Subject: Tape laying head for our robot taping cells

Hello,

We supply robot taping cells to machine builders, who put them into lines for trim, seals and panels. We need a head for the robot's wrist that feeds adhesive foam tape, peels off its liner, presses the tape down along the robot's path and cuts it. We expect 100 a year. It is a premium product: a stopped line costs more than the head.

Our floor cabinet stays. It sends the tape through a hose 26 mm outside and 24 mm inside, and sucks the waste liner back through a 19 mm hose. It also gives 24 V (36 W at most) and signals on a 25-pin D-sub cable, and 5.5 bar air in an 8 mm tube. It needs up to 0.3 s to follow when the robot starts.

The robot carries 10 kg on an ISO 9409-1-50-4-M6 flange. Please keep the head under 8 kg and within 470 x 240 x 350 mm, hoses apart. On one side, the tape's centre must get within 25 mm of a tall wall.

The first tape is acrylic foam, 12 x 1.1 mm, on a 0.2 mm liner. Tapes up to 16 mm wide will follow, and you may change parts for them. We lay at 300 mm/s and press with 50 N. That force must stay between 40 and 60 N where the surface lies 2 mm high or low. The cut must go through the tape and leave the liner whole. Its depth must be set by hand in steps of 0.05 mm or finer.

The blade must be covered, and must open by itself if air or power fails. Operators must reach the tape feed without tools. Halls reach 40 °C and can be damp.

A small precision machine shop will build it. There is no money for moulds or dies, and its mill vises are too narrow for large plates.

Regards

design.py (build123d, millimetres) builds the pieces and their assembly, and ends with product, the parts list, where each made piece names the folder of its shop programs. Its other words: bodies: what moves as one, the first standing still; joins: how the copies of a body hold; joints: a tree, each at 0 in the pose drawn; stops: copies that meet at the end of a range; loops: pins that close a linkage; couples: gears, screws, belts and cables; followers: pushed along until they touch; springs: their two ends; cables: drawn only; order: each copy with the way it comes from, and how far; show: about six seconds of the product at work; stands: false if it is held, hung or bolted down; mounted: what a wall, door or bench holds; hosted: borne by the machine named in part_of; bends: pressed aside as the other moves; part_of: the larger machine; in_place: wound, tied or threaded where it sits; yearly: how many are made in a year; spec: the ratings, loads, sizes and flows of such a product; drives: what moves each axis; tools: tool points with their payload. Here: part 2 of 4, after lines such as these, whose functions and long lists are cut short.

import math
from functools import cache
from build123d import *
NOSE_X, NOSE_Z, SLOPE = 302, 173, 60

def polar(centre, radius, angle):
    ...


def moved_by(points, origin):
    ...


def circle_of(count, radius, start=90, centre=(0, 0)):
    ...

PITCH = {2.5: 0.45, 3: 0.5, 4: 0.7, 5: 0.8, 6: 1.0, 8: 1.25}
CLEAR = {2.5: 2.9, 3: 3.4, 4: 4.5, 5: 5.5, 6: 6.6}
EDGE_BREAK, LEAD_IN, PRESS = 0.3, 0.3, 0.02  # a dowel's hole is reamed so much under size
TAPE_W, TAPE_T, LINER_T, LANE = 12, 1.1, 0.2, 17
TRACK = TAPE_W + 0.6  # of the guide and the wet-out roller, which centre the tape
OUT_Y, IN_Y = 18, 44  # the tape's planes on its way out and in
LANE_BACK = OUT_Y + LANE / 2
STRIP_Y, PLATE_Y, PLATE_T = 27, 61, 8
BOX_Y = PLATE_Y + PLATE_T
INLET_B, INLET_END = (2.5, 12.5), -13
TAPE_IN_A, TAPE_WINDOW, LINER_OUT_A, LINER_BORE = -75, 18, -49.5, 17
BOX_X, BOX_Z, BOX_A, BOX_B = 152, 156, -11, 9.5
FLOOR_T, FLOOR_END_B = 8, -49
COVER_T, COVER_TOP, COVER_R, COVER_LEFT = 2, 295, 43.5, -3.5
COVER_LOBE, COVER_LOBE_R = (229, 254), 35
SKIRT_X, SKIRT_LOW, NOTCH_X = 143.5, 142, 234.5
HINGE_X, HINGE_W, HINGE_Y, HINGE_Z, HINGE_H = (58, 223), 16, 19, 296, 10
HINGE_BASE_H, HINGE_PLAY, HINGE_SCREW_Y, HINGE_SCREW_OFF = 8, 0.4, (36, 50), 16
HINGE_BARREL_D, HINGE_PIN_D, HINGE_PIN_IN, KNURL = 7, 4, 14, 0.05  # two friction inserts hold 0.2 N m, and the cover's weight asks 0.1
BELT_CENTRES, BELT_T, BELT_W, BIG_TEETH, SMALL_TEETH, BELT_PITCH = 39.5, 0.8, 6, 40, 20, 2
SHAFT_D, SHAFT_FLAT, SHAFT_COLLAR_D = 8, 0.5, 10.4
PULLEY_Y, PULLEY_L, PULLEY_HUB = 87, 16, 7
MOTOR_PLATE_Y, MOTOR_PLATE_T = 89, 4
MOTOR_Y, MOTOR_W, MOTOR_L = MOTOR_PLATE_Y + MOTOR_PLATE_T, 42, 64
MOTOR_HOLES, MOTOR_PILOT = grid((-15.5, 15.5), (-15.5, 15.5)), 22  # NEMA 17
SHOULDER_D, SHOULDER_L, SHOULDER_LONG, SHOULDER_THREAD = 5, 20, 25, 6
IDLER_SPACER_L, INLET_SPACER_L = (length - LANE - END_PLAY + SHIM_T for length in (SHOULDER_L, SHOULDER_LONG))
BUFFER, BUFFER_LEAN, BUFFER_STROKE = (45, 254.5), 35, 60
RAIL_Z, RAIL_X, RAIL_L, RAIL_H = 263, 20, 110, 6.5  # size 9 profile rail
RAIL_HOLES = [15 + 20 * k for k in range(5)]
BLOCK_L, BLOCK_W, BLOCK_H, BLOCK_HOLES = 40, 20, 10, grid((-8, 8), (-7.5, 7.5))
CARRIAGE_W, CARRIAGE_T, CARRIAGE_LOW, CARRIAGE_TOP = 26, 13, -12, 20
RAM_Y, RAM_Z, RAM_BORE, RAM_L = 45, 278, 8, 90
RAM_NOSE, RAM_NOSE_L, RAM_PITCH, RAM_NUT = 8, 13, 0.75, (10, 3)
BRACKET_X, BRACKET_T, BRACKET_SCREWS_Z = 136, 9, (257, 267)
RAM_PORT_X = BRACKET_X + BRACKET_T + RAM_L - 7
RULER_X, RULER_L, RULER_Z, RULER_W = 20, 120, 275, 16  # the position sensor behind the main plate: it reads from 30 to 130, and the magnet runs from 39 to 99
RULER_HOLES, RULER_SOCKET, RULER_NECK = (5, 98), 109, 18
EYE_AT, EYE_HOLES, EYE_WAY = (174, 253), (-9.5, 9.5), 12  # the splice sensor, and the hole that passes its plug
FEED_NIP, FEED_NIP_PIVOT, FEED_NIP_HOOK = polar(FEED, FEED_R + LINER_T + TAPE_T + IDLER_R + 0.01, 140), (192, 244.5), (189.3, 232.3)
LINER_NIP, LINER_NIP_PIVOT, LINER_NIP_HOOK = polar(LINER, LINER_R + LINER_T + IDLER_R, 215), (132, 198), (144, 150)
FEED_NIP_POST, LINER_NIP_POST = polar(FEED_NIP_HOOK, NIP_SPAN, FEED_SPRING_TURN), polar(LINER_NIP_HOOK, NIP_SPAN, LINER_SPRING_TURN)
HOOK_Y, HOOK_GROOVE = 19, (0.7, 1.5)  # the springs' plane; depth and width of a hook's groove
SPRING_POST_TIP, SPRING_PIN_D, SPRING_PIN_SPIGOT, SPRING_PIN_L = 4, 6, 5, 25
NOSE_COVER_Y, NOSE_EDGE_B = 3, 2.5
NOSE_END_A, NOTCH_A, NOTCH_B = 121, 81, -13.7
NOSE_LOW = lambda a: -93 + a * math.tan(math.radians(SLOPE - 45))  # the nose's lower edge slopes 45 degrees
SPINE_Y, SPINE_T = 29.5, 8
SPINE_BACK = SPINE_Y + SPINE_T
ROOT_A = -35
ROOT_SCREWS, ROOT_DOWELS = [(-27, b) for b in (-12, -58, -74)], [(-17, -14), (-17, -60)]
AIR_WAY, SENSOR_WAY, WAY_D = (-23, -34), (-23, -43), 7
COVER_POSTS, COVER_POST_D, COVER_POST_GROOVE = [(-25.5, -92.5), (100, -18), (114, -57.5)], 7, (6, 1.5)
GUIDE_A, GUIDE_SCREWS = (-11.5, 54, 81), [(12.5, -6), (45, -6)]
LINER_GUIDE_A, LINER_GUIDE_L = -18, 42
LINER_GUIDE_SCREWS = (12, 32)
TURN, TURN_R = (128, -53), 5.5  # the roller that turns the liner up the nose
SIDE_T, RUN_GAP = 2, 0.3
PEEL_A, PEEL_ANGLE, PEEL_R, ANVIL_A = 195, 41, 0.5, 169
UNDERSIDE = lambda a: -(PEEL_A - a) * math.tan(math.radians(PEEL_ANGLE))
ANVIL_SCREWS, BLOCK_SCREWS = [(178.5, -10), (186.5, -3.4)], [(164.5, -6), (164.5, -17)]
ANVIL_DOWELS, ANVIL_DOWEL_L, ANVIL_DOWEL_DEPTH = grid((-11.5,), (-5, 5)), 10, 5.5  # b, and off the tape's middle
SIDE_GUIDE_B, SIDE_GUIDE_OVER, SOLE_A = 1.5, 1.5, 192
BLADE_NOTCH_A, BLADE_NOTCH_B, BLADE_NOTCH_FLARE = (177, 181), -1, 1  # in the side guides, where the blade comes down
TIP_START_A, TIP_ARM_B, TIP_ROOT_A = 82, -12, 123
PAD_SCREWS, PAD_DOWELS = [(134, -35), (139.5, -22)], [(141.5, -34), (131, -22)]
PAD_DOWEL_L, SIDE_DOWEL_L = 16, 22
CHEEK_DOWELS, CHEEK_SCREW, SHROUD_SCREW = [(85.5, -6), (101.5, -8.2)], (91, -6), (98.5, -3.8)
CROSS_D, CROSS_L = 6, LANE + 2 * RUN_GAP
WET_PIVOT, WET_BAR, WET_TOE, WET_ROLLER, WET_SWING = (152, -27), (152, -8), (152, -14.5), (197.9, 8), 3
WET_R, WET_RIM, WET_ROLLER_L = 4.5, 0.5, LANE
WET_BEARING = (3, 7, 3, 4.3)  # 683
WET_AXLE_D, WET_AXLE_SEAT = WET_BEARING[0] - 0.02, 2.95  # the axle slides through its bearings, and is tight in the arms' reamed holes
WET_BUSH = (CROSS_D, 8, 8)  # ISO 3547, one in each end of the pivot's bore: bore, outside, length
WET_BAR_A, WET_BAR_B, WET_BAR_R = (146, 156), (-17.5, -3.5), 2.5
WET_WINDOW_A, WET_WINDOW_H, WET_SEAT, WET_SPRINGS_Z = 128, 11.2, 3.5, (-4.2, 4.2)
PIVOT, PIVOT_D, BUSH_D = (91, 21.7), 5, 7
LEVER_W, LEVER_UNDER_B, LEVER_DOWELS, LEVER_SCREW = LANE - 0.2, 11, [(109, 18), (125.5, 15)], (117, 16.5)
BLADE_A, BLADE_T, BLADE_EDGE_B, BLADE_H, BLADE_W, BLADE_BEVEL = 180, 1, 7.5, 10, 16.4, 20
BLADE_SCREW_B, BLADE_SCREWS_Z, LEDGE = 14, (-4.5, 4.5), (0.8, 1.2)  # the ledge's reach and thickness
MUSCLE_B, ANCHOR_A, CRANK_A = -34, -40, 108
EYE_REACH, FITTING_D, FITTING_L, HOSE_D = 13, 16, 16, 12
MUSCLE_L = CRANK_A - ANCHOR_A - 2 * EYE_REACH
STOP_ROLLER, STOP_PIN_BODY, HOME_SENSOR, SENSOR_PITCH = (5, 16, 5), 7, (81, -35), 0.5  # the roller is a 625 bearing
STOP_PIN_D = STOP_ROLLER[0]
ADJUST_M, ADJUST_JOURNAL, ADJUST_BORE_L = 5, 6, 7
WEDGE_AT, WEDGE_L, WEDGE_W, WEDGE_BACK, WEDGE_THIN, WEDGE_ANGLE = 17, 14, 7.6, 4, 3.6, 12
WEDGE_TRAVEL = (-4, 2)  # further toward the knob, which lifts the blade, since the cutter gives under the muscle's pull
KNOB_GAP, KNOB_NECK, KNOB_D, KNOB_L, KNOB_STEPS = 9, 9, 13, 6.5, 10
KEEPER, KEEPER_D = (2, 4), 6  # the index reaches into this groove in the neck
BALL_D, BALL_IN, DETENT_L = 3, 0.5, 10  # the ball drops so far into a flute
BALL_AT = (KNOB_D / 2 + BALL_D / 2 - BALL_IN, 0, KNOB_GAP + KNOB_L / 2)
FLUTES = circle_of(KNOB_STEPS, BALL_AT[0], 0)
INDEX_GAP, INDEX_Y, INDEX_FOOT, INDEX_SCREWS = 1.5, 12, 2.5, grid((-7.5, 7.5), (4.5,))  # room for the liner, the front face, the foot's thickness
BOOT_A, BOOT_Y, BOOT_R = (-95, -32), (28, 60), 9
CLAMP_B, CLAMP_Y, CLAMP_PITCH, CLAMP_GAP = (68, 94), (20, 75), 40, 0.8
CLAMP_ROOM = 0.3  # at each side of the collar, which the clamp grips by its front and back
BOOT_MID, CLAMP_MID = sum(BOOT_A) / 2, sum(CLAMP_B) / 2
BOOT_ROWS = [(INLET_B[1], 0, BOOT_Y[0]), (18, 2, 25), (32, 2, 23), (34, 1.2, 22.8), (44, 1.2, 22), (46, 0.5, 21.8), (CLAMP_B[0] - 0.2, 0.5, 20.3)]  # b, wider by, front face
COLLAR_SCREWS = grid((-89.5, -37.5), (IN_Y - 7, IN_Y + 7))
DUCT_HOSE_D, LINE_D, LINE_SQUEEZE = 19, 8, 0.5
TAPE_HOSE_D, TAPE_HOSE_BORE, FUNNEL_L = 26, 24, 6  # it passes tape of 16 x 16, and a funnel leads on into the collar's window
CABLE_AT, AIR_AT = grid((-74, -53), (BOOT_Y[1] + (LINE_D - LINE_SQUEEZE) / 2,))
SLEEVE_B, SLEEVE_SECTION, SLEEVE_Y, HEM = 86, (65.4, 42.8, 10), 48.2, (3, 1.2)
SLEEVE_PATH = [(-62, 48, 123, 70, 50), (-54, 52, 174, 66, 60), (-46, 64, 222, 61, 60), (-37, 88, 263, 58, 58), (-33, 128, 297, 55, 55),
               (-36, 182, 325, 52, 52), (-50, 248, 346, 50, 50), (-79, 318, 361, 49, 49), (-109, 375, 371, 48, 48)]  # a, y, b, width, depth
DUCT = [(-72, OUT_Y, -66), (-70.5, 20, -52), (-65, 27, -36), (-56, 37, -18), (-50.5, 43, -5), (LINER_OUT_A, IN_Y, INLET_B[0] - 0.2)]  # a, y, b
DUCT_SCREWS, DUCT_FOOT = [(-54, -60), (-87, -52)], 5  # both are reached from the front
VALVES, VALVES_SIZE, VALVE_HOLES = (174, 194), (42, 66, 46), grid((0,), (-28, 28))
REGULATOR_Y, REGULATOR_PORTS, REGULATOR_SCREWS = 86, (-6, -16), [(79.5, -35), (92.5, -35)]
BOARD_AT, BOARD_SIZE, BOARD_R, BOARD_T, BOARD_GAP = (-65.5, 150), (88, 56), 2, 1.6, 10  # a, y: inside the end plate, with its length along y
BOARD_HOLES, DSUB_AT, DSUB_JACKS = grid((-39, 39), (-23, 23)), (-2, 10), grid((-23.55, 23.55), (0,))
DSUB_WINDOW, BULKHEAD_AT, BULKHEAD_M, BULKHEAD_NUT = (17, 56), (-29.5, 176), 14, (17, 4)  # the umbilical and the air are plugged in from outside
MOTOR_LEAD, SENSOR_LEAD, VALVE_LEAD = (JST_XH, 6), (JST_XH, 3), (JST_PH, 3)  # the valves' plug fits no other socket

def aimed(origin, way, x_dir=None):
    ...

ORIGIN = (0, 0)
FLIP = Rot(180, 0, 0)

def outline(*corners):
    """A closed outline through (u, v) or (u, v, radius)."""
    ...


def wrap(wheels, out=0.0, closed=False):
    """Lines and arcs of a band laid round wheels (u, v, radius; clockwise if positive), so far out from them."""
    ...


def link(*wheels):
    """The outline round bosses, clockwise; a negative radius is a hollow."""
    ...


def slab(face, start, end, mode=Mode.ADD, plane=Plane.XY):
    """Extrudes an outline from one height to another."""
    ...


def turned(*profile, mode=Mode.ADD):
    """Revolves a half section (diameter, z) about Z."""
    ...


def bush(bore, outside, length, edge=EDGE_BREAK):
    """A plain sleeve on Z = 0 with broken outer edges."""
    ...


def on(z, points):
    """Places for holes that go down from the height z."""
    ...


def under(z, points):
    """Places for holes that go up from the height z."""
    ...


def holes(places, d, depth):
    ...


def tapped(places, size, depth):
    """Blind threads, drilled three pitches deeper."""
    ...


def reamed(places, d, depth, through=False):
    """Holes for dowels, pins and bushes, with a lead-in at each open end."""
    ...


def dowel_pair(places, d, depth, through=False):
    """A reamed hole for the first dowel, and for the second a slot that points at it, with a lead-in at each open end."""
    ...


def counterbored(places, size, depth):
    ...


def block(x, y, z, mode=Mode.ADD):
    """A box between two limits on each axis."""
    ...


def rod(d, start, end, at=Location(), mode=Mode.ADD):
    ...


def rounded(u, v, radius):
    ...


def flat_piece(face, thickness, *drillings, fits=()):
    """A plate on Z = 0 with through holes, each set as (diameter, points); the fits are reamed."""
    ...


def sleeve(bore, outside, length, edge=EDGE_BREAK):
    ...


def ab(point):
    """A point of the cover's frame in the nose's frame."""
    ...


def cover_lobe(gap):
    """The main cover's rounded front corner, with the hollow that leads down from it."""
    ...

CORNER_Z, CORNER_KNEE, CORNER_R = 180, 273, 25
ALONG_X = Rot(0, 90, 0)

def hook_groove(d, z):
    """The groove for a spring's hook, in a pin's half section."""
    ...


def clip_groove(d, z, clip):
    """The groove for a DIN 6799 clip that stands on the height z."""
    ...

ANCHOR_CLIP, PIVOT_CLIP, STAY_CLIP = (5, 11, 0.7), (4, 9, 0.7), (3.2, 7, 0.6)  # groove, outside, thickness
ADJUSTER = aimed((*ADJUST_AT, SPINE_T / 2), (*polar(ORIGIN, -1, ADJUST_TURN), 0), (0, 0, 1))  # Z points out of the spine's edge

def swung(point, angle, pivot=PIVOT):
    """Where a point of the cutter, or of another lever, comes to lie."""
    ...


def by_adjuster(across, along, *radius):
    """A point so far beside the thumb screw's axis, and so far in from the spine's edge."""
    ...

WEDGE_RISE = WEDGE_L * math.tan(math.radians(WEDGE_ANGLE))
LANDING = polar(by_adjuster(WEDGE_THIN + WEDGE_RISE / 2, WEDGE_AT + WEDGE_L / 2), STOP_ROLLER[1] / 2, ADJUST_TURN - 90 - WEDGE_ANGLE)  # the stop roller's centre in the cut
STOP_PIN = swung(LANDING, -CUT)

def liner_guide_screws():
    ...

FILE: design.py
def make_nose_spine():
    """Solid behind the muscle, which pulls beside it and would bend it sideways."""
    t = SPINE_T
    back, near, far, r = -WEDGE_BACK, ADJUST_BORE_L, WEDGE_AT + WEDGE_L + WEDGE_TRAVEL[1], 2.1
    way = [(back - 2.2, near, r), (back - 2.2, near + 4, r), (back, near + 6), (back, far - 4), (back - 2, far - 2, r), (back - 2, far + 2, r), (back + 2, far + 2, r), (0, far), (10, far, r), (14, 22), (6.2, near, r)]
    room, spare = STOP_ROLLER[1] / 2 + 1, -math.degrees(1 / math.dist(STOP_PIN, PIVOT))
    with BuildPart() as spine:
        slab(outline((ROOT_A, -1.5, 2), (ROOT_A, MUSCLE_B + 14, 6), (ANCHOR_A - 6.5, MUSCLE_B + 6, 5), (ANCHOR_A - 6.5, MUSCLE_B - 6, 5), (ROOT_A, MUSCLE_B - 14, 6), (ROOT_A, NOSE_LOW(ROOT_A), 4),
                     (134, NOSE_LOW(134), 4), (146, -44, 4), (146, -14, 2), (62, -14, 6), (GUIDE_A[1], -1.5, 2)), 0, t)
        slab(outline(*[by_adjuster(*p) for p in way]), 0, t, Mode.SUBTRACT)  # the wedge slides on its wall, and its far end stops it
        slab(link((*LANDING, room), (*swung(STOP_PIN, spare), room)), 0, t, Mode.SUBTRACT)  # its end stops the roller as the cutter opens
        slab(rounded((CRANK_A - 10, CRANK_A + 5), (MUSCLE_B - 7, MUSCLE_B + 5), 4), 0, t, Mode.SUBTRACT)  # for the crank pin's screw
        holes(on(t, ROOT_SCREWS), CLEAR[5], t)
        holes(on(t, PAD_SCREWS + COVER_POSTS), CLEAR[4], t)
        holes(on(t, GUIDE_SCREWS + [TURN]), 4, t)
        holes(on(t, liner_guide_screws() + [by_adjuster(*p) for p in INDEX_SCREWS]), 3, t)
        for d, points in ((4, ROOT_DOWELS), (CROSS_D, [(ANCHOR_A, MUSCLE_B)])):
            reamed(on(t, points), d, t, through=True)
        dowel_pair(on(t, PAD_DOWELS), 3, t, through=True)
        holes(on(t, [HOME_SENSOR]), 5, t)
        holes(on(t, [AIR_WAY]), 10, t)
        reamed([ADJUSTER], ADJUST_JOURNAL, ADJUST_BORE_L)
    return spine.part


def make_nose_block():
    """Sets the spine off the main plate; the muscle's tube and the sensor's lead pass through its notch."""
    low, high, deep = SENSOR_WAY[1] - 6.5, AIR_WAY[1] + 6.5, AIR_WAY[0] - 5.5
    face = outline((ROOT_A, -4, 2), (ROOT_A, -81, 2), (BOX_A, -81, 2), (BOX_A, low, 1), (deep, low, 5.5), (deep, high, 5.5), (BOX_A, high, 1), (BOX_A, -4, 2))
    return flat_piece(face, PLATE_Y - SPINE_BACK, (CLEAR[5], ROOT_SCREWS), fits=[(4, ROOT_DOWELS)])


def make_tape_guide():
    """The tape slides on its floor, under two lips; it is changed with the tape. Z = 0 lies on the spine."""
    start, lipped, end = GUIDE_A
    z = lambda y: SPINE_Y - y
    front = z(NOSE_COVER_Y + COVER_T)
    with BuildPart() as guide:
        block((start, lipped), (-11, 4), (0, front))
        block((start, lipped), (-1.2, 4), (z(36), 0))
        block((lipped, end), (-11, 0), (z(LANE_BACK), front))
        block((start, lipped), (0, 2.4), (z(OUT_Y + TRACK / 2), z(OUT_Y - TRACK / 2)), Mode.SUBTRACT)
        block((start, lipped), (2, 4), (z(OUT_Y + 4), z(OUT_Y - 4)), Mode.SUBTRACT)
        holes(on(front, GUIDE_SCREWS), CLEAR[4], front)
        holes(on(front, GUIDE_SCREWS[1:]), 7.8, 6.5)
    return guide.part


def make_liner_guide():
    """Keeps a slack liner against the nose's lower edge; X runs along that edge, Z = 0 is the spine's back."""
    with BuildPart() as guide:
        block((0, LINER_GUIDE_L), (-9, 10), (-4, 0))
        slab(rounded((0, LINER_GUIDE_L), (-9, -2), 1), 0, SPINE_BACK - NOSE_COVER_Y - 1)
        holes(on(0, [(u, 5) for u in LINER_GUIDE_SCREWS]), CLEAR[3], 4)
    return guide.part


def make_corner_duct():
    """Fills the corner between the covers; behind its face the liner is sucked across to the inlet plate. Z = 0 is the face."""
    gap, edge = 0.8, -0.3
    with BuildPart() as corner:
        slab(outline((*ab((NOTCH_X + gap, CORNER_Z + gap)), 1), (*ab((CORNER_KNEE - 0.3, CORNER_Z + gap)), CORNER_R - gap), (-27, edge), (-84, edge), ab((NOTCH_X + gap, 240))), -3, 0)
        slab(link(*[(*ab(w[:2]), w[2]) for w in [(150, COVER_LOBE[1], 5), *cover_lobe(gap), (NOTCH_X - 1, 183, 1 + gap)]]), -3, 0, Mode.SUBTRACT)
        block((-76, -27), (-4, edge), (-LANE_BACK, -3))
        block((-67, -59), (-34, -16), (-24, -3))
        slab(rounded((-76, -60), (-62, -37), 3), -PLATE_Y, -24)
        slab(link(*[(*p, 6) for p in DUCT_SCREWS]), -PLATE_Y, DUCT_FOOT - PLATE_Y)
        rings = lambda d, more: [Face(Wire.make_circle(d / 2, Plane((a, b + more * ((k == len(DUCT) - 1) - (k == 0)), -y), x_dir=(1, 0, 0), z_dir=(0, 1, 0)))) for k, (a, y, b) in enumerate(DUCT)]
        loft(rings(LINER_BORE + 4, 0))
        loft(rings(LINER_BORE, 0.5), mode=Mode.SUBTRACT)
        holes(under(-PLATE_Y, DUCT_SCREWS), CLEAR[4], DUCT_FOOT)
    return corner.part


def make_turn_roller():
    return sleeve(SHOULDER_D + 0.1, 2 * TURN_R, SHOULDER_L - 0.4)


# ---------------------------------------------------------------- tip: Z = 0 is the tape's middle, except on the flat side pieces

HALF = LANE / 2
PAD_Z = OUT_Y - SPINE_Y


def anvil_dowels(way):
    """Places in the face where the anvil meets the tip block."""
    return [aimed((ANVIL_A, b, z), (way, 0, 0)) for b, z in ANVIL_DOWELS]


def wet_window():
    """Room for the wet-out's springs and bar. Its far end stops the roller's way down, and its step the way up."""
    (rear, fore), (bottom, top), r = WET_BAR_A, WET_BAR_B, 2.1
    low, high = WET_BAR[1] - WET_WINDOW_H / 2, WET_BAR[1] + WET_WINDOW_H / 2
    end = swung((fore - WET_BAR_R, top - WET_BAR_R), -WET_SWING, WET_PIVOT)[0] + WET_BAR_R
    step, foot = (swung((rear, b), WET_SWING, WET_PIVOT) for b in (low, bottom - 2.4))
    return outline((WET_WINDOW_A, high, r), (WET_WINDOW_A, step[1], r), step, (*foot, r), (end, foot[1], r), (end, high, r))


def make_tip_block():
    """The tape runs down its top and the liner back along its underside."""
    with BuildPart() as tip:
        slab(outline((TIP_START_A, 0, 1), (TIP_START_A, TIP_ARM_B, 1), (TIP_ROOT_A, TIP_ARM_B, 4.5), (TIP_ROOT_A, -45, 2), (143.2, -45, 3), (ANVIL_A, UNDERSIDE(ANVIL_A)), (ANVIL_A, 0)), -HALF, HALF)
        slab(outline((127.5, -17, 2), (127.5, -42, 2), (141, -42, 2), (145, -37, 2), (145, -17, 2)), PAD_Z, -HALF)
        slab(wet_window(), -HALF, HALF, Mode.SUBTRACT)
        holes(on(HALF, [CHEEK_SCREW, SHROUD_SCREW] + BLOCK_SCREWS), 3, LANE)
        holes(on(HALF, PAD_SCREWS), 4, HALF - PAD_Z)
        reamed(on(HALF, CHEEK_DOWELS), 3 - PRESS, LANE, through=True)
        reamed(on(HALF, [WET_PIVOT]), WET_BUSH[1], LANE, through=True)
        reamed(under(PAD_Z, PAD_DOWELS), 3 - PRESS, PAD_DOWEL_L - SPINE_T)
        reamed(anvil_dowels(1), 3 - PRESS, ANVIL_DOWEL_L / 2)
    return tip.part


def make_anvil():
    """Hardened: the blade lands on its top, and the liner is peeled off round its edge. Two dowels keep it level with the tip block, and bear the cut."""
    with BuildPart() as anvil:
        slab(outline((ANVIL_A, 0), (ANVIL_A, UNDERSIDE(ANVIL_A), 0.5), (PEEL_A, 0, PEEL_R)), -HALF, HALF)
        holes(on(HALF, ANVIL_SCREWS), 3, LANE)
        dowel_pair(anvil_dowels(-1), 3, ANVIL_DOWEL_DEPTH)
    return anvil.part


def make_side_guide():
    """Its sole lies level with the work, no lower than the peel edge. The blade's corner passes through its notch."""
    start, low = BLOCK_SCREWS[0][0] - 4, lambda a: (a, UNDERSIDE(a) - SIDE_GUIDE_OVER)
    toe = SOLE_A + (SIDE_GUIDE_B - low(SOLE_A)[1]) / math.tan(math.radians(SLOPE))
    rear, fore = BLADE_NOTCH_A
    notch = [(fore + BLADE_NOTCH_FLARE, SIDE_GUIDE_B, 1), (fore, BLADE_NOTCH_B, 1), (rear, BLADE_NOTCH_B, 1), (rear - BLADE_NOTCH_FLARE, SIDE_GUIDE_B, 1)]
    face = outline((start, SIDE_GUIDE_B, 2), (start, UNDERSIDE(start) + 3, 2), (*low(start + 5), 2), (*low(SOLE_A), 2), (toe, SIDE_GUIDE_B, 1), *notch)
    return flat_piece(face, SIDE_T, (CLEAR[3], ANVIL_SCREWS + BLOCK_SCREWS))


def make_cheek():
    face = link((*PIVOT, 5.2), (103, -1, 2), (103, -10, 2), (TIP_START_A + 2, -10, 2), (TIP_START_A + 2, -1, 2))
    return flat_piece(face, SIDE_T, (CLEAR[3], [CHEEK_SCREW, SHROUD_SCREW]), fits=[(3, CHEEK_DOWELS), (PIVOT_D, [PIVOT])])


LEVER_PAD = outline((105.5, 14.8, 2), (128.5, 11.9, 2), (128.5, 18, 2), (105.5, 22.8, 2))


def make_cutter_lever():
    """The cranks are dowelled to a pad each side. The blade's ground back bears on the ledge, which keeps it square and takes the cut."""
    heel, seat, (reach, thick) = PIVOT[0] - 5.2, BLADE_EDGE_B + BLADE_H, LEDGE
    with BuildPart() as lever:
        slab(outline((heel, 17.2, 4.4), (133.5, LEVER_UNDER_B, 10), (BLADE_A, LEVER_UNDER_B), (BLADE_A, seat), (BLADE_A + reach, seat), (BLADE_A + reach, seat + thick), (heel, 27.2, 4.4)), -LEVER_W / 2, LEVER_W / 2)
        slab(LEVER_PAD, -CROSS_L / 2, CROSS_L / 2)
        reamed(on(LEVER_W / 2, [PIVOT]), BUSH_D, LEVER_W)
        holes(on(CROSS_L / 2, [LEVER_SCREW]), 3, CROSS_L)
        reamed(on(CROSS_L / 2, LEVER_DOWELS), 3 - PRESS, CROSS_L)
        tapped([aimed((BLADE_A, BLADE_SCREW_B, z), (1, 0, 0)) for z in BLADE_SCREWS_Z], 2.5, 6.5)
    return lever.part


def make_lever_bush():
    return sleeve(PIVOT_D + 0.05, BUSH_D + 0.03, LEVER_W, 0.2)


BLADE_HOLES = [(z, BLADE_SCREW_B - BLADE_EDGE_B) for z in BLADE_SCREWS_Z]


def make_blade():
    """Its edge is the X axis, ground from the upper side and parallel to its back."""
    with BuildPart() as blade:
        slab(outline((0, 0), (BLADE_H, 0), (BLADE_H, BLADE_T), (BLADE_T / math.tan(math.radians(BLADE_BEVEL)), BLADE_T)), -BLADE_W / 2, BLADE_W / 2, plane=Plane.YZ)
        holes(on(BLADE_T, BLADE_HOLES), CLEAR[2.5], BLADE_T)
    return blade.part


def make_blade_clamp():
    return flat_piece(rounded((-BLADE_W / 2, BLADE_W / 2), (BLADE_H - 7, BLADE_H + 0.5), 1), SIDE_T, (CLEAR[2.5], BLADE_HOLES))


def make_crank():
    """Reaches past the tape to the muscle; its tail carries the stop pin and the home sensor's flag."""
    flag = HOME_SENSOR[0] + 2.5
    face = outline((105.3, 23.2, 3), (105.3, 14, 3), (109, 9, 5), (109, -25, 5), (101, -31, 4), (97, -37, 5), (flag, -41.5, 1), (flag, -31, 2), (flag - 8.5, -31, 2), (flag - 8.5, -45.5, 2), (60, -50, 6), (63.5, -64.5, 6),
                   (117.5, -45, 7), (121, 4, 5), (129, 11, 3), (129, 18.2, 3))
    return flat_piece(face, SIDE_T, (CLEAR[3], [LEVER_SCREW, (CRANK_A, MUSCLE_B)]), fits=[(3, LEVER_DOWELS), (STOP_PIN_D, [STOP_PIN])])


STOP_SEAT = -CROSS_L / 2 - SIDE_T - IDLER_SPACER_L
STOP_END = STOP_SEAT - STOP_ROLLER[2]


def make_stop_pin():
    """Stands between the cranks, with the cutter's spring in its groove. A screw clamps the back crank, a spacer and the stop roller to its shoulder."""
    fit, half, end, top = STOP_PIN_D - 0.02, CROSS_L / 2, STOP_END + 0.2, CROSS_L / 2 + SIDE_T
    with BuildPart() as pin:
        turned((0, end), (fit - 0.6, end), (fit, end + 0.3), (fit, -half), (STOP_PIN_BODY, -half), *hook_groove(STOP_PIN_BODY, 0), (STOP_PIN_BODY, half), (fit, half), (fit, top - 0.4), (fit - 0.8, top), (0, top))
        tapped(under(end, [ORIGIN]), 3, 6.2)
    return pin.part


def make_cross_pin():
    """A tapped spacer between two side pieces, and the journal of what turns on it."""
    return sleeve(3, CROSS_D - 0.04, CROSS_L, 0.2)


EYE_W = LANE - 0.2


def make_muscle_eye():
    """Screwed on the muscle's M6 stud; its bore is the Z axis."""
    with BuildPart() as eye:
        slab(outline((-6, -6, 5.9), (EYE_REACH, -6), (EYE_REACH, 6), (-6, 6, 5.9)), -EYE_W / 2, EYE_W / 2)
        holes(on(EYE_W / 2, [ORIGIN]), CROSS_D, EYE_W)
        tapped([aimed((EYE_REACH, 0, 0), (1, 0, 0))], 6, 9.5)
    return eye.part


ANCHOR_SEAT = SPINE_BACK - OUT_Y - EYE_W / 2
ANCHOR_GROOVE = ANCHOR_SEAT + EYE_W + 0.15


def make_anchor_pin():
    """Pressed into the spine; the groove takes a DIN 6799 clip."""
    tight, journal, top = CROSS_D + 0.03, CROSS_D - 0.04, ANCHOR_GROOVE + 2.5
    with BuildPart() as pin:
        turned((0, 0), (tight - 0.6, 0), (tight, 0.6), (tight, SPINE_T), (10, SPINE_T), (10, ANCHOR_SEAT), (journal, ANCHOR_SEAT), *clip_groove(journal, ANCHOR_GROOVE, ANCHOR_CLIP),
               (journal, top - 0.3), (journal - 0.6, top), (0, top))
    return pin.part


ADJUST_TIP, ADJUST_SHOULDER, RELIEF_L = WEDGE_AT + WEDGE_L, WEDGE_AT + WEDGE_TRAVEL[0], 2 * PITCH[ADJUST_M]


def make_adjuster():
    """The thumb screw only turns: its neck bears on the spine's edge at Z = 0, and its journal's end stops the wedge. The detent's ball sits in its flutes."""
    m, journal, top = ADJUST_M, ADJUST_JOURNAL - 0.03, KNOB_GAP + KNOB_L
    with BuildPart() as screw:
        turned((0, -ADJUST_TIP), (m - 1, -ADJUST_TIP), (m, 0.5 - ADJUST_TIP), (m, -ADJUST_SHOULDER - RELIEF_L), (m - 1.1, -ADJUST_SHOULDER - RELIEF_L), (m - 1.1, -ADJUST_SHOULDER), (journal, -ADJUST_SHOULDER),
               (journal, 0), (KNOB_NECK, 0), (KNOB_NECK, KEEPER[0]), *[(KEEPER_D, z) for z in KEEPER], (KNOB_NECK, KEEPER[1]), (KNOB_NECK, KNOB_GAP), (KNOB_D, KNOB_GAP), (KNOB_D, top - 0.5), (KNOB_D - 1, top), (0, top))
        holes(on(top, FLUTES), BALL_D, KNOB_L)
    return screw.part


def make_stop_wedge():
    """The thumb screw's hardened nut, along Y. Its back lies on the spine, so that the roller's blow doesn't reach the screw."""
    with BuildPart() as wedge:
        slab(outline((-WEDGE_BACK, 0), (WEDGE_THIN, 0), (WEDGE_THIN + WEDGE_RISE, WEDGE_L), (-WEDGE_BACK, WEDGE_L)), -WEDGE_W / 2, WEDGE_W / 2)
        holes([aimed((0, 0, 0), (0, -1, 0))], ADJUST_M, WEDGE_L)
    return wedge.part


DETENT_SEAT = BALL_AT[0] + 1.1  # where the spring's end meets the ball


def make_knob_index():
    """Screwed to the spine's face; it bridges the liner, keeps the thumb screw in and holds the detent. X runs from the knob's axis toward the cover."""
    half, foot, reach, top = KNOB_D / 2, SPINE_T / 2, SPINE_Y + SPINE_T / 2 - INDEX_Y, KNOB_GAP + KNOB_L
    face, wall, lane = half + 0.4, 2, SPINE_Y + SPINE_T / 2 - LANE_BACK
    with BuildPart() as index:
        block((face, reach), (-half, half), (INDEX_GAP, top))
        block((face + wall, reach), (wall - half, half - wall), (INDEX_GAP + wall, KNOB_GAP), Mode.SUBTRACT)
        block((KNOB_NECK / 2 + 0.4, lane), (-half, half), (-1, KNOB_GAP - 0.5))  # it stays behind the liner's lane
        block((KEEPER_D / 2 + 0.3, face), (-half, half), (KEEPER[0] + 0.2, KEEPER[1] - 0.2))
        slab(rounded((-11.5, 11.5), (-8.5, 0), 2), foot, foot + INDEX_FOOT, plane=Plane.YZ)
        holes([Pos(foot + INDEX_FOOT, across, -along) * ALONG_X for across, along in INDEX_SCREWS], CLEAR[3], INDEX_FOOT)
        holes([aimed((face, 0, BALL_AT[2]), (-1, 0, 0))], BALL_D + 0.1, DETENT_SEAT + DETENT_L - face)
    return index.part


WET_SCREWS = [WET_PIVOT, WET_TOE, WET_BAR]


def make_wet_out_arm():
    face = link((*WET_PIVOT, 4.5), (WET_PIVOT[0] + 6.5, 2, 11), (*WET_ROLLER, 3.5), (162.5, -1.5, -6))
    return flat_piece(face, SIDE_T, (CLEAR[3], WET_SCREWS), fits=[(WET_AXLE_SEAT, [WET_ROLLER])])


def make_wet_out_bar():
    """Ties the two arms through the tip block's window, and seats both springs."""
    (rear, fore), (bottom, top) = WET_BAR_A, WET_BAR_B
    with BuildPart() as bar:
        slab(outline((rear, bottom), (fore, bottom, WET_BAR_R), (fore, top, WET_BAR_R), (rear, top)), -CROSS_L / 2, CROSS_L / 2)
        holes(on(CROSS_L / 2, [WET_BAR, WET_TOE]), 3, CROSS_L)
        holes([aimed((rear, WET_BAR[1], z), (-1, 0, 0)) for z in WET_SPRINGS_Z], WET_SPRING[1] + 0.3, WET_SEAT)
    return bar.part


WET_SHOULDER = WET_ROLLER_L / 2 - WET_BEARING[2]


def make_wet_out_roller():
    """On two 683 bearings, under a non-stick coat; its rims are lower than the tape is thick."""
    seat, d, rim, end, track = WET_BEARING[1] - PRESS / 2, 2 * WET_R, 2 * (WET_R + WET_RIM), WET_ROLLER_L / 2, TRACK / 2
    half = [(d, track), (rim, track), (rim, end - 0.3), (rim - 0.6, end), (seat + 2 * LEAD_IN, end), (seat, end - LEAD_IN), (seat, WET_SHOULDER), (6, WET_SHOULDER)]
    with BuildPart() as roller:
        turned(*half, *[(across, -z) for across, z in reversed(half)])
    return roller.part


def make_roller_axle():
    """Its collar stands between the bearings. Both arms are pressed on until they are flush with its ends, so that they share a side load."""
    d, end = WET_AXLE_D, CROSS_L / 2 + SIDE_T
    half = [(4, WET_SHOULDER), (d, WET_SHOULDER), (d, end - 0.3), (d - 0.6, end), (0, end)]
    with BuildPart() as axle:
        turned(*half, *[(across, -z) for across, z in reversed(half)])
    return axle.part


SHROUD_IN, SHROUD_NARROW, SHROUD_WIDE, SHROUD_STEP, SHROUD_DOME = 12.8, 14, 15, 145, (91, 17)
SHROUD_A, SHROUD_B, SHROUD_FALL, SHROUD_CHAMFER, SHROUD_WALL = (NOTCH_A + 0.6, 200), 29.5, 5, 3, 1.2


def make_shroud():
    """Slides over the tip from outside, and closes over the cutter."""
    (start, end), wall, c = SHROUD_A, SHROUD_WALL, SHROUD_CHAMFER
    back = lambda a, under=0: (a, SHROUD_B - under - (a - start) * math.tan(math.radians(SHROUD_FALL)))
    ridge, brim = Plane((start, SHROUD_B, 0), x_dir=(0, 0, 1), z_dir=(*polar(ORIGIN, 1, -SHROUD_FALL), 0)), back(end - c, c)[1]
    lower = [(end, 11, 2), (160.5, -37.4, 3), (NOSE_END_A + 0.6, -46, 1), (NOSE_END_A + 0.6, NOTCH_B + 0.6, 1), (start, NOTCH_B + 0.6, 2)]
    with BuildPart() as shroud:
        slab(rounded((-SHROUD_WIDE, SHROUD_WIDE), (-0.4, 90), 2.5), -1, 80, plane=ridge)
        block((SHROUD_STEP, end), (-90, 40), (-SHROUD_WIDE, SHROUD_WIDE), Mode.SUBTRACT)
        slab(rounded((-SHROUD_NARROW, SHROUD_NARROW), (0, 90), 1.5), 50, 130, plane=ridge)
        slab(outline(back(start, -1), back(end - c - 1, -1.1), (end, brim), *lower), -SHROUD_WIDE, SHROUD_WIDE, Mode.INTERSECT)
        slab(outline(back(start - 1, wall), back(end - c - 0.5, wall), (end - 0.7, brim - 1), (end + 1, brim - 1), (end + 1, -50), (start - 1, -50)), -SHROUD_IN, SHROUD_IN, Mode.SUBTRACT)
        block((start, 147), (-50, NOTCH_B + 0.6), (-SHROUD_WIDE, -SHROUD_IN), Mode.SUBTRACT)  # for the spine
        for screw in ANVIL_SCREWS:
            slab(link((*screw, 3.4), (*polar(screw, 12, -40), 3.4)), -SHROUD_WIDE, SHROUD_WIDE, Mode.SUBTRACT)
        for face in (-SHROUD_WIDE, SHROUD_WIDE):
            block((SHROUD_STEP - 2, SHROUD_STEP - 1), (-50, 40), (face - 0.6, face + 0.6), Mode.SUBTRACT)  # the seam
        with Locations((*SHROUD_DOME, SHROUD_WIDE)):
            Cone(7, 4.5, 2, align=(Align.CENTER, Align.CENTER, Align.MIN))
        rod(9, HALF, SHROUD_IN, Pos(*PAD_SCREWS[0]))
        rod(6.4, -SHROUD_IN, -HALF - SIDE_T, Pos(*SHROUD_SCREW))
        holes(on(SHROUD_WIDE, PAD_SCREWS[:1]), CLEAR[4], SHROUD_WIDE)
        holes(under(-SHROUD_WIDE, [SHROUD_SCREW]), CLEAR[3], SHROUD_WIDE)
    return shroud.part


# ---------------------------------------------------------------- conduit: X is a, Y is y and Z is b

BOOT_END = CLAMP_B[1] + 2


def sleeve_section(grow):
    width, depth, radius = SLEEVE_SECTION
    return rounded((BOOT_MID - width / 2 - grow, BOOT_MID + width / 2 + grow), (SLEEVE_Y - depth / 2 - grow, SLEEVE_Y + depth / 2 + grow), radius + grow)

def make_collar():
    """Leads the tape in and the liner out; their ribbed hoses catch on a ring in each socket."""
    half, start = TAPE_WINDOW / 2, INLET_B[1]
    with BuildPart() as collar:
        loft([Pos(0, 0, b) * rounded((BOOT_A[0] - grow, BOOT_A[1] + grow), (front, BOOT_Y[1]), BOOT_R + grow) for b, grow, front in BOOT_ROWS], ruled=True)
        slab(rounded(BOOT_A, BOOT_Y, BOOT_R), BOOT_ROWS[-1][0], BOOT_END)
        slab(rounded((TAPE_IN_A - half, TAPE_IN_A + half), (IN_Y - half, IN_Y + half), 2.5), start, BOOT_END, Mode.SUBTRACT)
        holes(on(BOOT_END, [(LINER_OUT_A, IN_Y)]), LINER_BORE, BOOT_END)
        for top, depth, over in ((BOOT_END, BOOT_END - SLEEVE_B, -LINE_SQUEEZE), (BOOT_END, 4, 0.4), (SLEEVE_B + 4.5, 4.5, 0.4)):
            for a, hose in ((TAPE_IN_A, TAPE_HOSE_D), (LINER_OUT_A, DUCT_HOSE_D)):
                holes(on(top, [(a, IN_Y)]), hose + over, depth)
        with Locations((TAPE_IN_A, IN_Y, SLEEVE_B)):
            Cone(half - 1, TAPE_HOSE_BORE / 2, FUNNEL_L, align=(Align.CENTER, Align.CENTER, Align.MAX), mode=Mode.SUBTRACT)
        holes(under(start, COLLAR_SCREWS), 4, 7)
        holes([aimed((BOOT_MID, BOOT_Y[0], CLAMP_MID), (0, -1, 0))], 5, 7.5)
    return collar.part


CLAMP_SCREWS = [BOOT_MID - CLAMP_PITCH, BOOT_MID + CLAMP_PITCH]
CLAMP_NUT_Y = CLAMP_Y[1] - 6


def clamp_half(front, back):
    """The pair squeezes the collar, the sleeve's end, the cable and the air tube."""
    radius = (CLAMP_B[1] - CLAMP_B[0]) / 2
    slab(link(*[(a, CLAMP_MID, radius) for a in CLAMP_SCREWS]), -back, -front, plane=Plane.XZ)
    slab(rounded((BOOT_A[0] - CLAMP_ROOM, BOOT_A[1] + CLAMP_ROOM), BOOT_Y, BOOT_R), *CLAMP_B, Mode.SUBTRACT)
    slab(sleeve_section(-0.2), SLEEVE_B, CLAMP_B[1], Mode.SUBTRACT)
    slab(sleeve_section(HEM[1]), SLEEVE_B, SLEEVE_B + HEM[0], Mode.SUBTRACT)
    holes([aimed((a, front, CLAMP_MID), (0, -1, 0)) for a in CLAMP_SCREWS], CLEAR[4], back - front)


def make_clamp_front():
    with BuildPart() as clamp:
        clamp_half(CLAMP_Y[0], IN_Y - CLAMP_GAP / 2)
        counterbored([aimed((a, CLAMP_Y[0], CLAMP_MID), (0, -1, 0)) for a in CLAMP_SCREWS + [BOOT_MID]], 4, 10)
    return clamp.part


def make_clamp_back():
    with BuildPart() as clamp:
        clamp_half(IN_Y + CLAMP_GAP / 2, CLAMP_Y[1])
        for a, y in (CABLE_AT, AIR_AT):
            slab(link(*[(a, y - LINE_SQUEEZE / 2 - k * LINE_D, LINE_D / 2) for k in (0, 1)]), *CLAMP_B, Mode.SUBTRACT)
        for a in CLAMP_SCREWS:
            slab(outline(*circle_of(6, 4.2, 0, (a, CLAMP_MID))), -CLAMP_Y[1], -CLAMP_NUT_Y, Mode.SUBTRACT, Plane.XZ)
    return clamp.part


CUFF_B = 106


def sleeve_planes():
    """Planes square to the conduit, from its cuff on."""
    points = [Vector(BOOT_MID, SLEEVE_Y, CUFF_B)] + [Vector(*row[:3]) for row in SLEEVE_PATH]
    ways = [Vector(0, 0, 1)] * 2 + [(points[min(k + 1, len(points) - 1)] - points[k - 1]).normalized() for k in range(2, len(points))]
    across, planes = Vector(1, 0, 0), []
    for point, way in zip(points, ways):
        across = (across - way * across.dot(way)).normalized()
        planes.append(Plane(point, x_dir=across, z_dir=way))
    return planes


def make_sleeve():
    """Woven sleeve, taped at its cuff; it goes on to the cabinet"""
    width, depth, radius = SLEEVE_SECTION
    rows = [(width, depth, radius)] + [(w, d, 0.47 * d) for *_, w, d in SLEEVE_PATH]
    with BuildPart() as hose:
        for wall, mode in ((0, Mode.ADD), (1, Mode.SUBTRACT)):
            loft([plane * rounded((wall - w / 2, w / 2 - wall), (wall - d / 2, d / 2 - wall), r - wall) for plane, (w, d, r) in zip(sleeve_planes(), rows)], mode=mode)
        slab(sleeve_section(0), SLEEVE_B, CLAMP_B[1] + 0.3)
        slab(sleeve_section(HEM[1]), SLEEVE_B, SLEEVE_B + HEM[0])
        slab(sleeve_section(1.6), CLAMP_B[1] + 0.3, CUFF_B + 2)
        slab(sleeve_section(-1.2), SLEEVE_B, CUFF_B + 2, Mode.SUBTRACT)
    return hose.part


# ---------------------------------------------------------------- board

def make_junction_board():
    u, v = BOARD_SIZE[0] / 2, BOARD_SIZE[1] / 2
    return flat_piece(rounded((-u, u), (-v, v), BOARD_R), BOARD_T, (3.2, BOARD_HOLES + moved_by(DSUB_JACKS, DSUB_AT)))


def make_board_spacer():
    """Tapped through, for a screw from each side."""
    return sleeve(3, 6, BOARD_GAP, 0.2)


# ---------------------------------------------------------------- springs: wire, outside, active coils, free length

def hooked(spring, start, end, pins):
    """The two ends of a spring whose loops go round pins of these diameters."""
    heading = math.degrees(math.atan2(end[1] - start[1], end[0] - start[0]))
    return polar(start, -(pins[0] + spring[0]) / 2, heading), polar(end, (pins[1] + spring[0]) / 2, heading)


NIP_SPRING, CUTTER_SPRING, WET_SPRING, KNOB_SPRING, DETENT_SPRING = (1.2, 8, 24, 44), (1, 8.5, 24, 40), (1.2, 7, 12, 29.5), (0.7, 7.8, 4, 15), (0.4, 2.9, 12, 14)
grooved = lambda *pins: [d - 2 * HOOK_GROOVE[0] for d in pins]
FEED_NIP_ENDS, LINER_NIP_ENDS = (hooked(NIP_SPRING, hook, post, grooved(SPRING_PIN_D, SPRING_POST_TIP)) for hook, post in ((FEED_NIP_HOOK, FEED_NIP_POST), (LINER_NIP_HOOK, LINER_NIP_POST)))
CUTTER_ENDS = hooked(CUTTER_SPRING, STOP_PIN, COVER_POSTS[2], (*grooved(STOP_PIN_BODY), COVER_POST_GROOVE[0]))
WET_ENDS = (WET_WINDOW_A, WET_BAR[1]), (WET_BAR_A[0] + WET_SEAT, WET_BAR[1])


def coil(spring, length):
    wire, outside = spring[:2]
    with BuildPart() as tube:
        rod(outside, 0, length)
        holes(on(length, [ORIGIN]), outside - 2 * wire, length)
    return tube.part


def make_nip_spring():
    return coil(NIP_SPRING, math.dist(*FEED_NIP_ENDS))


def make_cutter_spring():
    return coil(CUTTER_SPRING, math.dist(*CUTTER_ENDS))


def make_wet_out_spring():
    return coil(WET_SPRING, math.dist(*WET_ENDS))


def make_knob_spring():
    """Pushes the wedge the way that the roller does, so that the thread has no backlash."""
    return coil(KNOB_SPRING, WEDGE_AT - ADJUST_BORE_L)


def make_detent_spring():
    return coil(DETENT_SPRING, DETENT_L)


# ---------------------------------------------------------------- bought units

HEADS = {"Cap": {3: (5.5, 3), 4: (7, 4), 5: (8.5, 5), 6: (10, 6)}, "Button": {2.5: (4.7, 1.4), 3: (5.7, 1.65), 4: (7.6, 2.2)}}  # ISO 4762, ISO 7380
KEYS = {"Cap": {3: 2.5, 4: 3, 5: 4, 6: 5}, "Button": {2.5: 1.5, 3: 2, 4: 2.5}}


def hexagon(across_flats):
    return outline(*circle_of(6, across_flats / math.sqrt(3), 0))


@cache
def screw(head, size, length):
    d, h = HEADS[head][size]
    crown = [(d, 0.9 * h), (0.9 * d, h)] if head == "Cap" else [(d, 0.15 * h), (0.9 * d, 0.4 * h), (0.7 * d, 0.75 * h), (0.42 * d, h)]
    with BuildPart() as part:
        turned((0, -length), (0.76 * size, -length), (size, 0.12 * size - length), (size, 0), (d, 0), *crown, (0, h))
        slab(hexagon(KEYS[head][size]), 0.45 * h, h, Mode.SUBTRACT)
    return part.part


def make_set_screw():  # ISO 4026 M3x5
    with BuildPart() as part:
        turned((0, -5), (2.3, -5), (3, -4.6), (3, 0), (0, 0))
        slab(hexagon(1.5), -2, 0, Mode.SUBTRACT)
    return part.part


def shoulder_screw(length):
    """Z = 0 is the shoulder."""
    with BuildPart() as part:
        turned((0, -SHOULDER_THREAD), (3.2, -SHOULDER_THREAD), (4, 0.4 - SHOULDER_THREAD), (4, 0), (SHOULDER_D, 0), (SHOULDER_D, length), (8, length), (8, length + 3.6), (7.2, length + 4), (0, length + 4))
        slab(hexagon(2.5), length + 1.5, length + 4, Mode.SUBTRACT)
    return part.part


@cache
def dowel(d, length):  # ISO 2338
    return sleeve(0, d, length, d / 10)


def nut(size, across_flats, height):
    return flat_piece(hexagon(across_flats), height, (size, [ORIGIN]))


STANDOFF_L, STANDOFF_THREADS = MOTOR_PLATE_Y - BOX_Y, (6, 9)


def make_standoff():
    with BuildPart() as standoff:
        slab(hexagon(7), 0, STANDOFF_L)
        rod(4, -STANDOFF_THREADS[0], 0)
        holes(on(STANDOFF_L, [ORIGIN]), 4, STANDOFF_THREADS[1])
    return standoff.part


def ring(bore, outside, height, low=0):
    with BuildPart() as part:
        rod(outside, low, low + height)
        holes(on(low + height, [ORIGIN]), bore, height)
    return part.part


def inner_ring(bearing):
    return ring(bearing[0], bearing[3], bearing[2])


def outer_ring(bearing):
    return ring(bearing[3] + 0.4, bearing[1], bearing[2])


def e_clip(groove, outside, thickness):  # DIN 6799
    with BuildPart() as clip:
        rod(outside, 0, thickness)
        holes(on(thickness, [ORIGIN]), groove, thickness)
        block((0, outside), (-0.42 * groove, 0.42 * groove), (0, thickness), Mode.SUBTRACT)
    return clip.part


def make_detent_ball():
    with BuildPart() as ball:
        Sphere(BALL_D / 2)
    return ball.part


PIVOT_GROOVE = HALF + SIDE_T + 0.1


def make_pivot_pin():
    """Its head lies on the back cheek, and a clip on the front one."""
    d, head, top = PIVOT_D - 0.01, -HALF - SIDE_T, PIVOT_GROOVE + 1.8
    with BuildPart() as pin:
        turned((0, head - 1.5), (7.4, head - 1.5), (8, head - 1.2), (8, head), (d, head), *clip_groove(d, PIVOT_GROOVE, PIVOT_CLIP), (d, top - 0.4), (d - 0.8, top), (0, top))
    return pin.part


def make_hinge_barrel():
    """The friction insert's knurled housing; Z = 0 is the middle of the hinge arm."""
    with BuildPart() as barrel:
        d, half = HINGE_BARREL_D + KNURL, HINGE_W / 2
        turned((HINGE_PIN_D, -half), (d, -half), (d, half - 0.5), (d - 1, half), (HINGE_PIN_D, half))
    return barrel.part


def make_hinge_pin():
    """The friction insert's shaft; its knurled end goes to the bottom of the hole in the base."""
    d, start = HINGE_PIN_D + KNURL, HINGE_W / 2 + HINGE_PLAY
    with BuildPart() as pin:
        turned((0, -HINGE_W / 2), (HINGE_PIN_D, -HINGE_W / 2), (HINGE_PIN_D, start), (d, start + 0.5), (d, start + HINGE_PIN_IN - 0.5), (d - 1, start + HINGE_PIN_IN), (0, start + HINGE_PIN_IN))
    return pin.part


PLUG_OVER = 2.5


def plug_body(kind, top, grip=0, mode=Mode.ADD):
    """What of a JST plug goes into its socket, with the rib that keys it."""
    (pitch, ends, depth, _), poles = kind
    half = (pitch * (poles - 1) + ends) / 2 - 0.8
    block((-half - grip, half + grip), (0.3 - depth / 2, depth / 2 - 1.3), (1.5, top), mode)
    block((0.4 - half, 1.4 - half), (0, depth / 2 - 0.9), (1.5, top), mode)


@cache
def jst_socket(kind):
    """Upright, with its pins along X."""
    (pitch, ends, depth, height), poles = kind
    half = (pitch * (poles - 1) + ends) / 2
    with BuildPart() as socket:
        block((-half, half), (-depth / 2 - 0.5, depth / 2 - 0.5), (0, height))
        plug_body(kind, height, mode=Mode.SUBTRACT)
    return socket.part


@cache
def jst_plug(kind):
    with BuildPart() as plug:
        plug_body(kind, kind[0][3] + PLUG_OVER, PRESS)
    return plug.part


MOTOR_SOCKET = aimed((MOTOR_W / 2, 0, 10 - MOTOR_L), (1, 0, 0), (0, 1, 0))


def make_motor():
    """NEMA 17 stepper with its encoder and driver on its back; Z = 0 is its face."""
    half, socket = MOTOR_W / 2, MOTOR_SOCKET * jst_socket(MOTOR_LEAD)
    with BuildPart() as motor:
        slab(rounded((-half, half), (-half, half), 4), -MOTOR_L, 0)
        rod(MOTOR_PILOT, 0, 2)
        holes(on(2, [ORIGIN]), 5.1, 46)
        holes(on(-7, [ORIGIN]), 22.4, 30)
        holes(on(0, MOTOR_HOLES), 3, 5)
        add(socket)
    return motor.part


MOTOR_SHAFT = MOTOR_Y - PULLEY_Y + PULLEY_L


def make_motor_shaft():
    with BuildPart() as shaft:
        rod(5, -43.9, MOTOR_SHAFT)
        rod(22, -36.8, -7.2)
        block((-3, 3), (2.5 - SHAFT_FLAT, 3), (6, MOTOR_SHAFT), Mode.SUBTRACT)
    return shaft.part


def tip_radius(teeth):
    return teeth * BELT_PITCH / math.pi / 2 - 0.25


def pulley_screw(bore):
    return aimed((0, bore / 2 - SHAFT_FLAT + 5, PULLEY_L - PULLEY_HUB / 2), (0, 1, 0))


def belt_pulley(teeth, bore):
    """2 mm pitch, two flanges; Z = 0 is the flange away from the hub."""
    d, hub, top = 2 * tip_radius(teeth), bore + 9, PULLEY_L - PULLEY_HUB
    with BuildPart() as pulley:
        turned((bore + 0.02, 0), (d + 3, 0), (d + 3, 1), (d, 1), (d, top - 1), (d + 3, top - 1), (d + 3, top), (hub, top), (hub, PULLEY_L), (bore + 0.02, PULLEY_L))
        holes(on(top - 1, circle_of(teeth, d / 2 - 0.1)), 1.1, top - 2)
        holes([pulley_screw(bore)], 3, 5.5)
    return pulley.part


def make_belt():
    wheels = [(0, 0, tip_radius(BIG_TEETH)), (BELT_CENTRES, 0, tip_radius(SMALL_TEETH))]
    with BuildPart() as belt:
        slab(Face(Wire(wrap(wheels, BELT_T, True)), [Wire(wrap(wheels, 0, True))]), 0, BELT_W)
    return belt.part


def make_rail():
    with BuildPart() as rail:
        slab(outline((-4.5, 0), (4.5, 0), (4.5, 3.5), (3.5, 4.5), (4.5, 5.5), (4.5, RAIL_H), (-4.5, RAIL_H), (-4.5, 5.5), (-3.5, 4.5), (-4.5, 3.5)), 0, RAIL_L, plane=Plane.YZ)
        counterbored(on(RAIL_H, [(u, 0) for u in RAIL_HOLES]), 3, RAIL_H)
    return rail.part


def make_rail_block():
    half = BLOCK_W / 2
    with BuildPart() as slider:
        slab(outline((-half, 2), (-4.55, 2), (-4.55, 3.5), (-3.55, 4.5), (-4.55, 5.5), (-4.55, RAIL_H + 0.1), (4.55, RAIL_H + 0.1), (4.55, 5.5), (3.55, 4.5), (4.55, 3.5), (4.55, 2), (half, 2), (half, BLOCK_H), (-half, BLOCK_H)),
             -BLOCK_L / 2, BLOCK_L / 2, plane=Plane.YZ)
        holes(on(BLOCK_H, BLOCK_HOLES), 3, 4)
    return slider.part


RAM_VENT = Pos(8, 0, 5) * ALONG_X


def make_cylinder():
    """Z = 0 is the shoulder of its M8 nose; the port at its back and the rod side's M3 port face +X."""
    with BuildPart() as barrel:
        turned((4.05, -RAM_NOSE_L), (RAM_NOSE, -RAM_NOSE_L), (RAM_NOSE, 0), (10.5, 0), (10.5, 10), (9.3, 10), (9.3, RAM_L - 14), (10.5, RAM_L - 14), (10.5, RAM_L), (0, RAM_L), (0, 10 + BUFFER_STROKE), (RAM_BORE, 10 + BUFFER_STROKE), (RAM_BORE, 4), (4.05, 4))
        rod(7, 4, 13, Pos(0, 0, RAM_PORT_X - BRACKET_X - BRACKET_T) * ALONG_X)
        rod(6, -4, 0, RAM_VENT)
        holes([RAM_VENT], 3, 3.5)
    return barrel.part


def make_vent_throttle():
    """In the cylinder's rod side, whose air brakes the carriage when no tape holds it. Z = 0 is its shoulder."""
    with BuildPart() as throttle:
        slab(hexagon(5), 0, 3)
        rod(3, -3, 0)
    return throttle.part


RAM_TIP = BUFFER[0] + CARRIAGE_W / 2 - 7 - BRACKET_X - BRACKET_T


def make_cylinder_rod():
    with BuildPart() as piston:
        turned((0, RAM_TIP), (4, RAM_TIP), (4, 4), (RAM_BORE - 0.05, 4), (RAM_BORE - 0.05, 10), (0, 10))
    return piston.part


def make_muscle():
    """The fixed fitting with its air port, and the hose; Z runs from the anchor's eye toward the crank."""
    with BuildPart() as muscle:
        turned((0, -8), (6, -8), (6, 0), (FITTING_D, 0), (FITTING_D, FITTING_L), (HOSE_D, FITTING_L + 2), (HOSE_D, MUSCLE_L - 9), (0, MUSCLE_L - 9))
        rod(7, 6, 16, Pos(0, 0, AIR_WAY[0] - ANCHOR_A - EYE_REACH) * ALONG_X)
    return muscle.part


def make_muscle_end():
    with BuildPart() as end:
        turned((0, MUSCLE_L - 3), (HOSE_D + 0.06, MUSCLE_L - 3), (HOSE_D + 0.06, MUSCLE_L - FITTING_L - 2), (FITTING_D, MUSCLE_L - FITTING_L), (FITTING_D, MUSCLE_L), (6, MUSCLE_L), (6, MUSCLE_L + 8), (0, MUSCLE_L + 8))
    return end.part


VALVE_PORTS = {"cutter": Pos(-11, 0, VALVES_SIZE[2]), "buffer": Pos(11, 0, VALVES_SIZE[2]), "supply": Pos(VALVES_SIZE[0] / 2 + 6, -4, 7) * ALONG_X}
VALVE_SOCKET = aimed((VALVES_SIZE[0] / 2, -15, 25), (1, 0, 0), (0, 1, 0))
FLOW_STEM, FLOW_OUT, FLOW_TURN = (4, 6), Pos(15, 0, 9) * ALONG_X, 40


def make_valve_terminal():
    (width, height, depth), socket = VALVES_SIZE, VALVE_SOCKET * jst_socket(VALVE_LEAD)
    with BuildPart() as valves:
        block((-width / 2, width / 2), (-height / 2, height / 2), (0, 14))
        for u in (-width / 2, 1):
            block((u, u + width / 2 - 1), (-21, 21), (14, depth - 6))
        block((-width / 2, width / 2), (-21, 23), (depth - 14, depth - 6))
        for name, place in VALVE_PORTS.items():
            rod(13 if name == "supply" else 8, -6, 0, place)
        add(socket)
        holes(on(14, VALVE_HOLES), CLEAR[4], 14)
        holes([VALVE_PORTS["cutter"]], *FLOW_STEM)
    return valves.part


def make_flow_control():
    """An elbow with a needle, plugged into the cutter's valve. It fills the muscle slowly, for a stroke of 0.1 s that lands softly on the wedge, and vents it freely."""
    with BuildPart() as elbow:
        turned((0, -FLOW_STEM[1]), (FLOW_STEM[0], -FLOW_STEM[1]), (FLOW_STEM[0], 0), (9, 0), (9, 16), (6, 16), (6, 24), (0, 24))
        rod(8, -FLOW_OUT.position.X, 0, FLOW_OUT)
    return elbow.part


BULKHEAD_IN, BULKHEAD_OUT = Pos(0, 0, -16) * FLIP, Pos(22, 0, 18) * ALONG_X


def make_air_inlet():
    """A push-in bulkhead elbow; Z = 0 is the end plate's outside, and the tube comes from +X."""
    with BuildPart() as elbow:
        slab(hexagon(BULKHEAD_NUT[0]), 0, 4)
        turned((0, BULKHEAD_IN.position.Z), (12, BULKHEAD_IN.position.Z), (12, -14), (BULKHEAD_M, -14), (BULKHEAD_M, 0), (12, 0), (12, BULKHEAD_OUT.position.Z), (0, BULKHEAD_OUT.position.Z))
        rod(14, -29, 0, BULKHEAD_OUT)
        holes([BULKHEAD_IN], 6, 34)
        holes([BULKHEAD_OUT], 6.5, 26)
    return elbow.part


REGULATOR_STEM = aimed((0, 0, 9), (0, 1, 0))


def make_regulator():
    """Under the floor plate, which its two ports pass; X is y, Y is b, Z points down."""
    with BuildPart() as body:
        block((-10, 10), (-40, -2), (0, 9))
        block((-6, 6), (-24, -2), (9, 14))
        rod(7, -2, 18, REGULATOR_STEM)
        for b in REGULATOR_PORTS:
            rod(7, -FLOOR_T, 0, Pos(0, b))
        holes(on(9, [(y - REGULATOR_Y, b) for y, b in REGULATOR_SCREWS]), CLEAR[3], 9)
    return body.part


def make_regulator_knob():
    with BuildPart() as knob:
        bush(0, 13, 13, 1)
        holes(under(0, [ORIGIN]), 7.05, 6)
    return knob.part


def make_position_sensor():
    """Reads the carriage's magnet through the main plate; its M12 socket points up."""
    half = RULER_W / 2
    with BuildPart() as sensor:
        block((0, RULER_L), (-half, half), (-RULER_W, 0))
        socket = aimed((RULER_SOCKET, 0, -half), (0, 1, 0))
        rod(12, half, RULER_NECK, socket)
        counterbored(under(-RULER_W, [(u, 0) for u in RULER_HOLES]), 3, RULER_W)
    return sensor.part


def make_plug_nut():
    with BuildPart() as plug:
        bush(12, 15, 10, 0.8)
    return plug.part


def make_angled_plug():
    """M12, with the lead toward -X; Z = 0 is the socket's end."""
    with BuildPart() as plug:
        rod(11.9, 0, 5)
        slab(rounded((-7, 7), (-6.5, 6.5), 4), 5, 19)
        with Locations(Pos(-5, 0, 13) * Rot(0, -90, 0)):
            Cone(6, 3.6, 28, align=(Align.CENTER, Align.CENTER, Align.MIN))
    return plug.part


def make_splice_sensor():
    """Looks down on the liner's side of the incoming tape."""
    with BuildPart() as sensor:
        slab(rounded((-6.5, 6.5), (-12.5, 12.5), 1), 0, 22)
        holes(on(22, [(0, v) for v in EYE_HOLES]), CLEAR[3], 22)
    return sensor.part


def make_home_sensor():
    return sleeve(0, 5, 14)


def dsub_shell(half):
    return outline((-19.5, half, 2), (-18.2, -half, 2), (18.2, -half, 2), (19.5, half, 2))


def make_dsub_socket():
    """25-pin D-sub, upright on the board, with a board lock under each jack screw."""
    with BuildPart() as socket:
        slab(rounded((-26.5, 26.5), (-6.2, 6.2), 1), 0, 6)
        slab(dsub_shell(4.1), 6, 12)
    return socket.part


HOOD_TAIL = Pos(-33, 0, 31) * Rot(0, -90, 0)


def make_dsub_plug():
    """The cable leaves its hood sideways, toward the conduit."""
    with BuildPart() as hood:
        slab(outline((-27, 6), (27, 6), (27, 20, 3), (8, 39, 3), (-27, 39, 1)), -7.5, 7.5, plane=Plane.XZ)
        rod(12, -6, 0, HOOD_TAIL)
        slab(dsub_shell(4.08), 6, 12, Mode.SUBTRACT)
    return hood.part
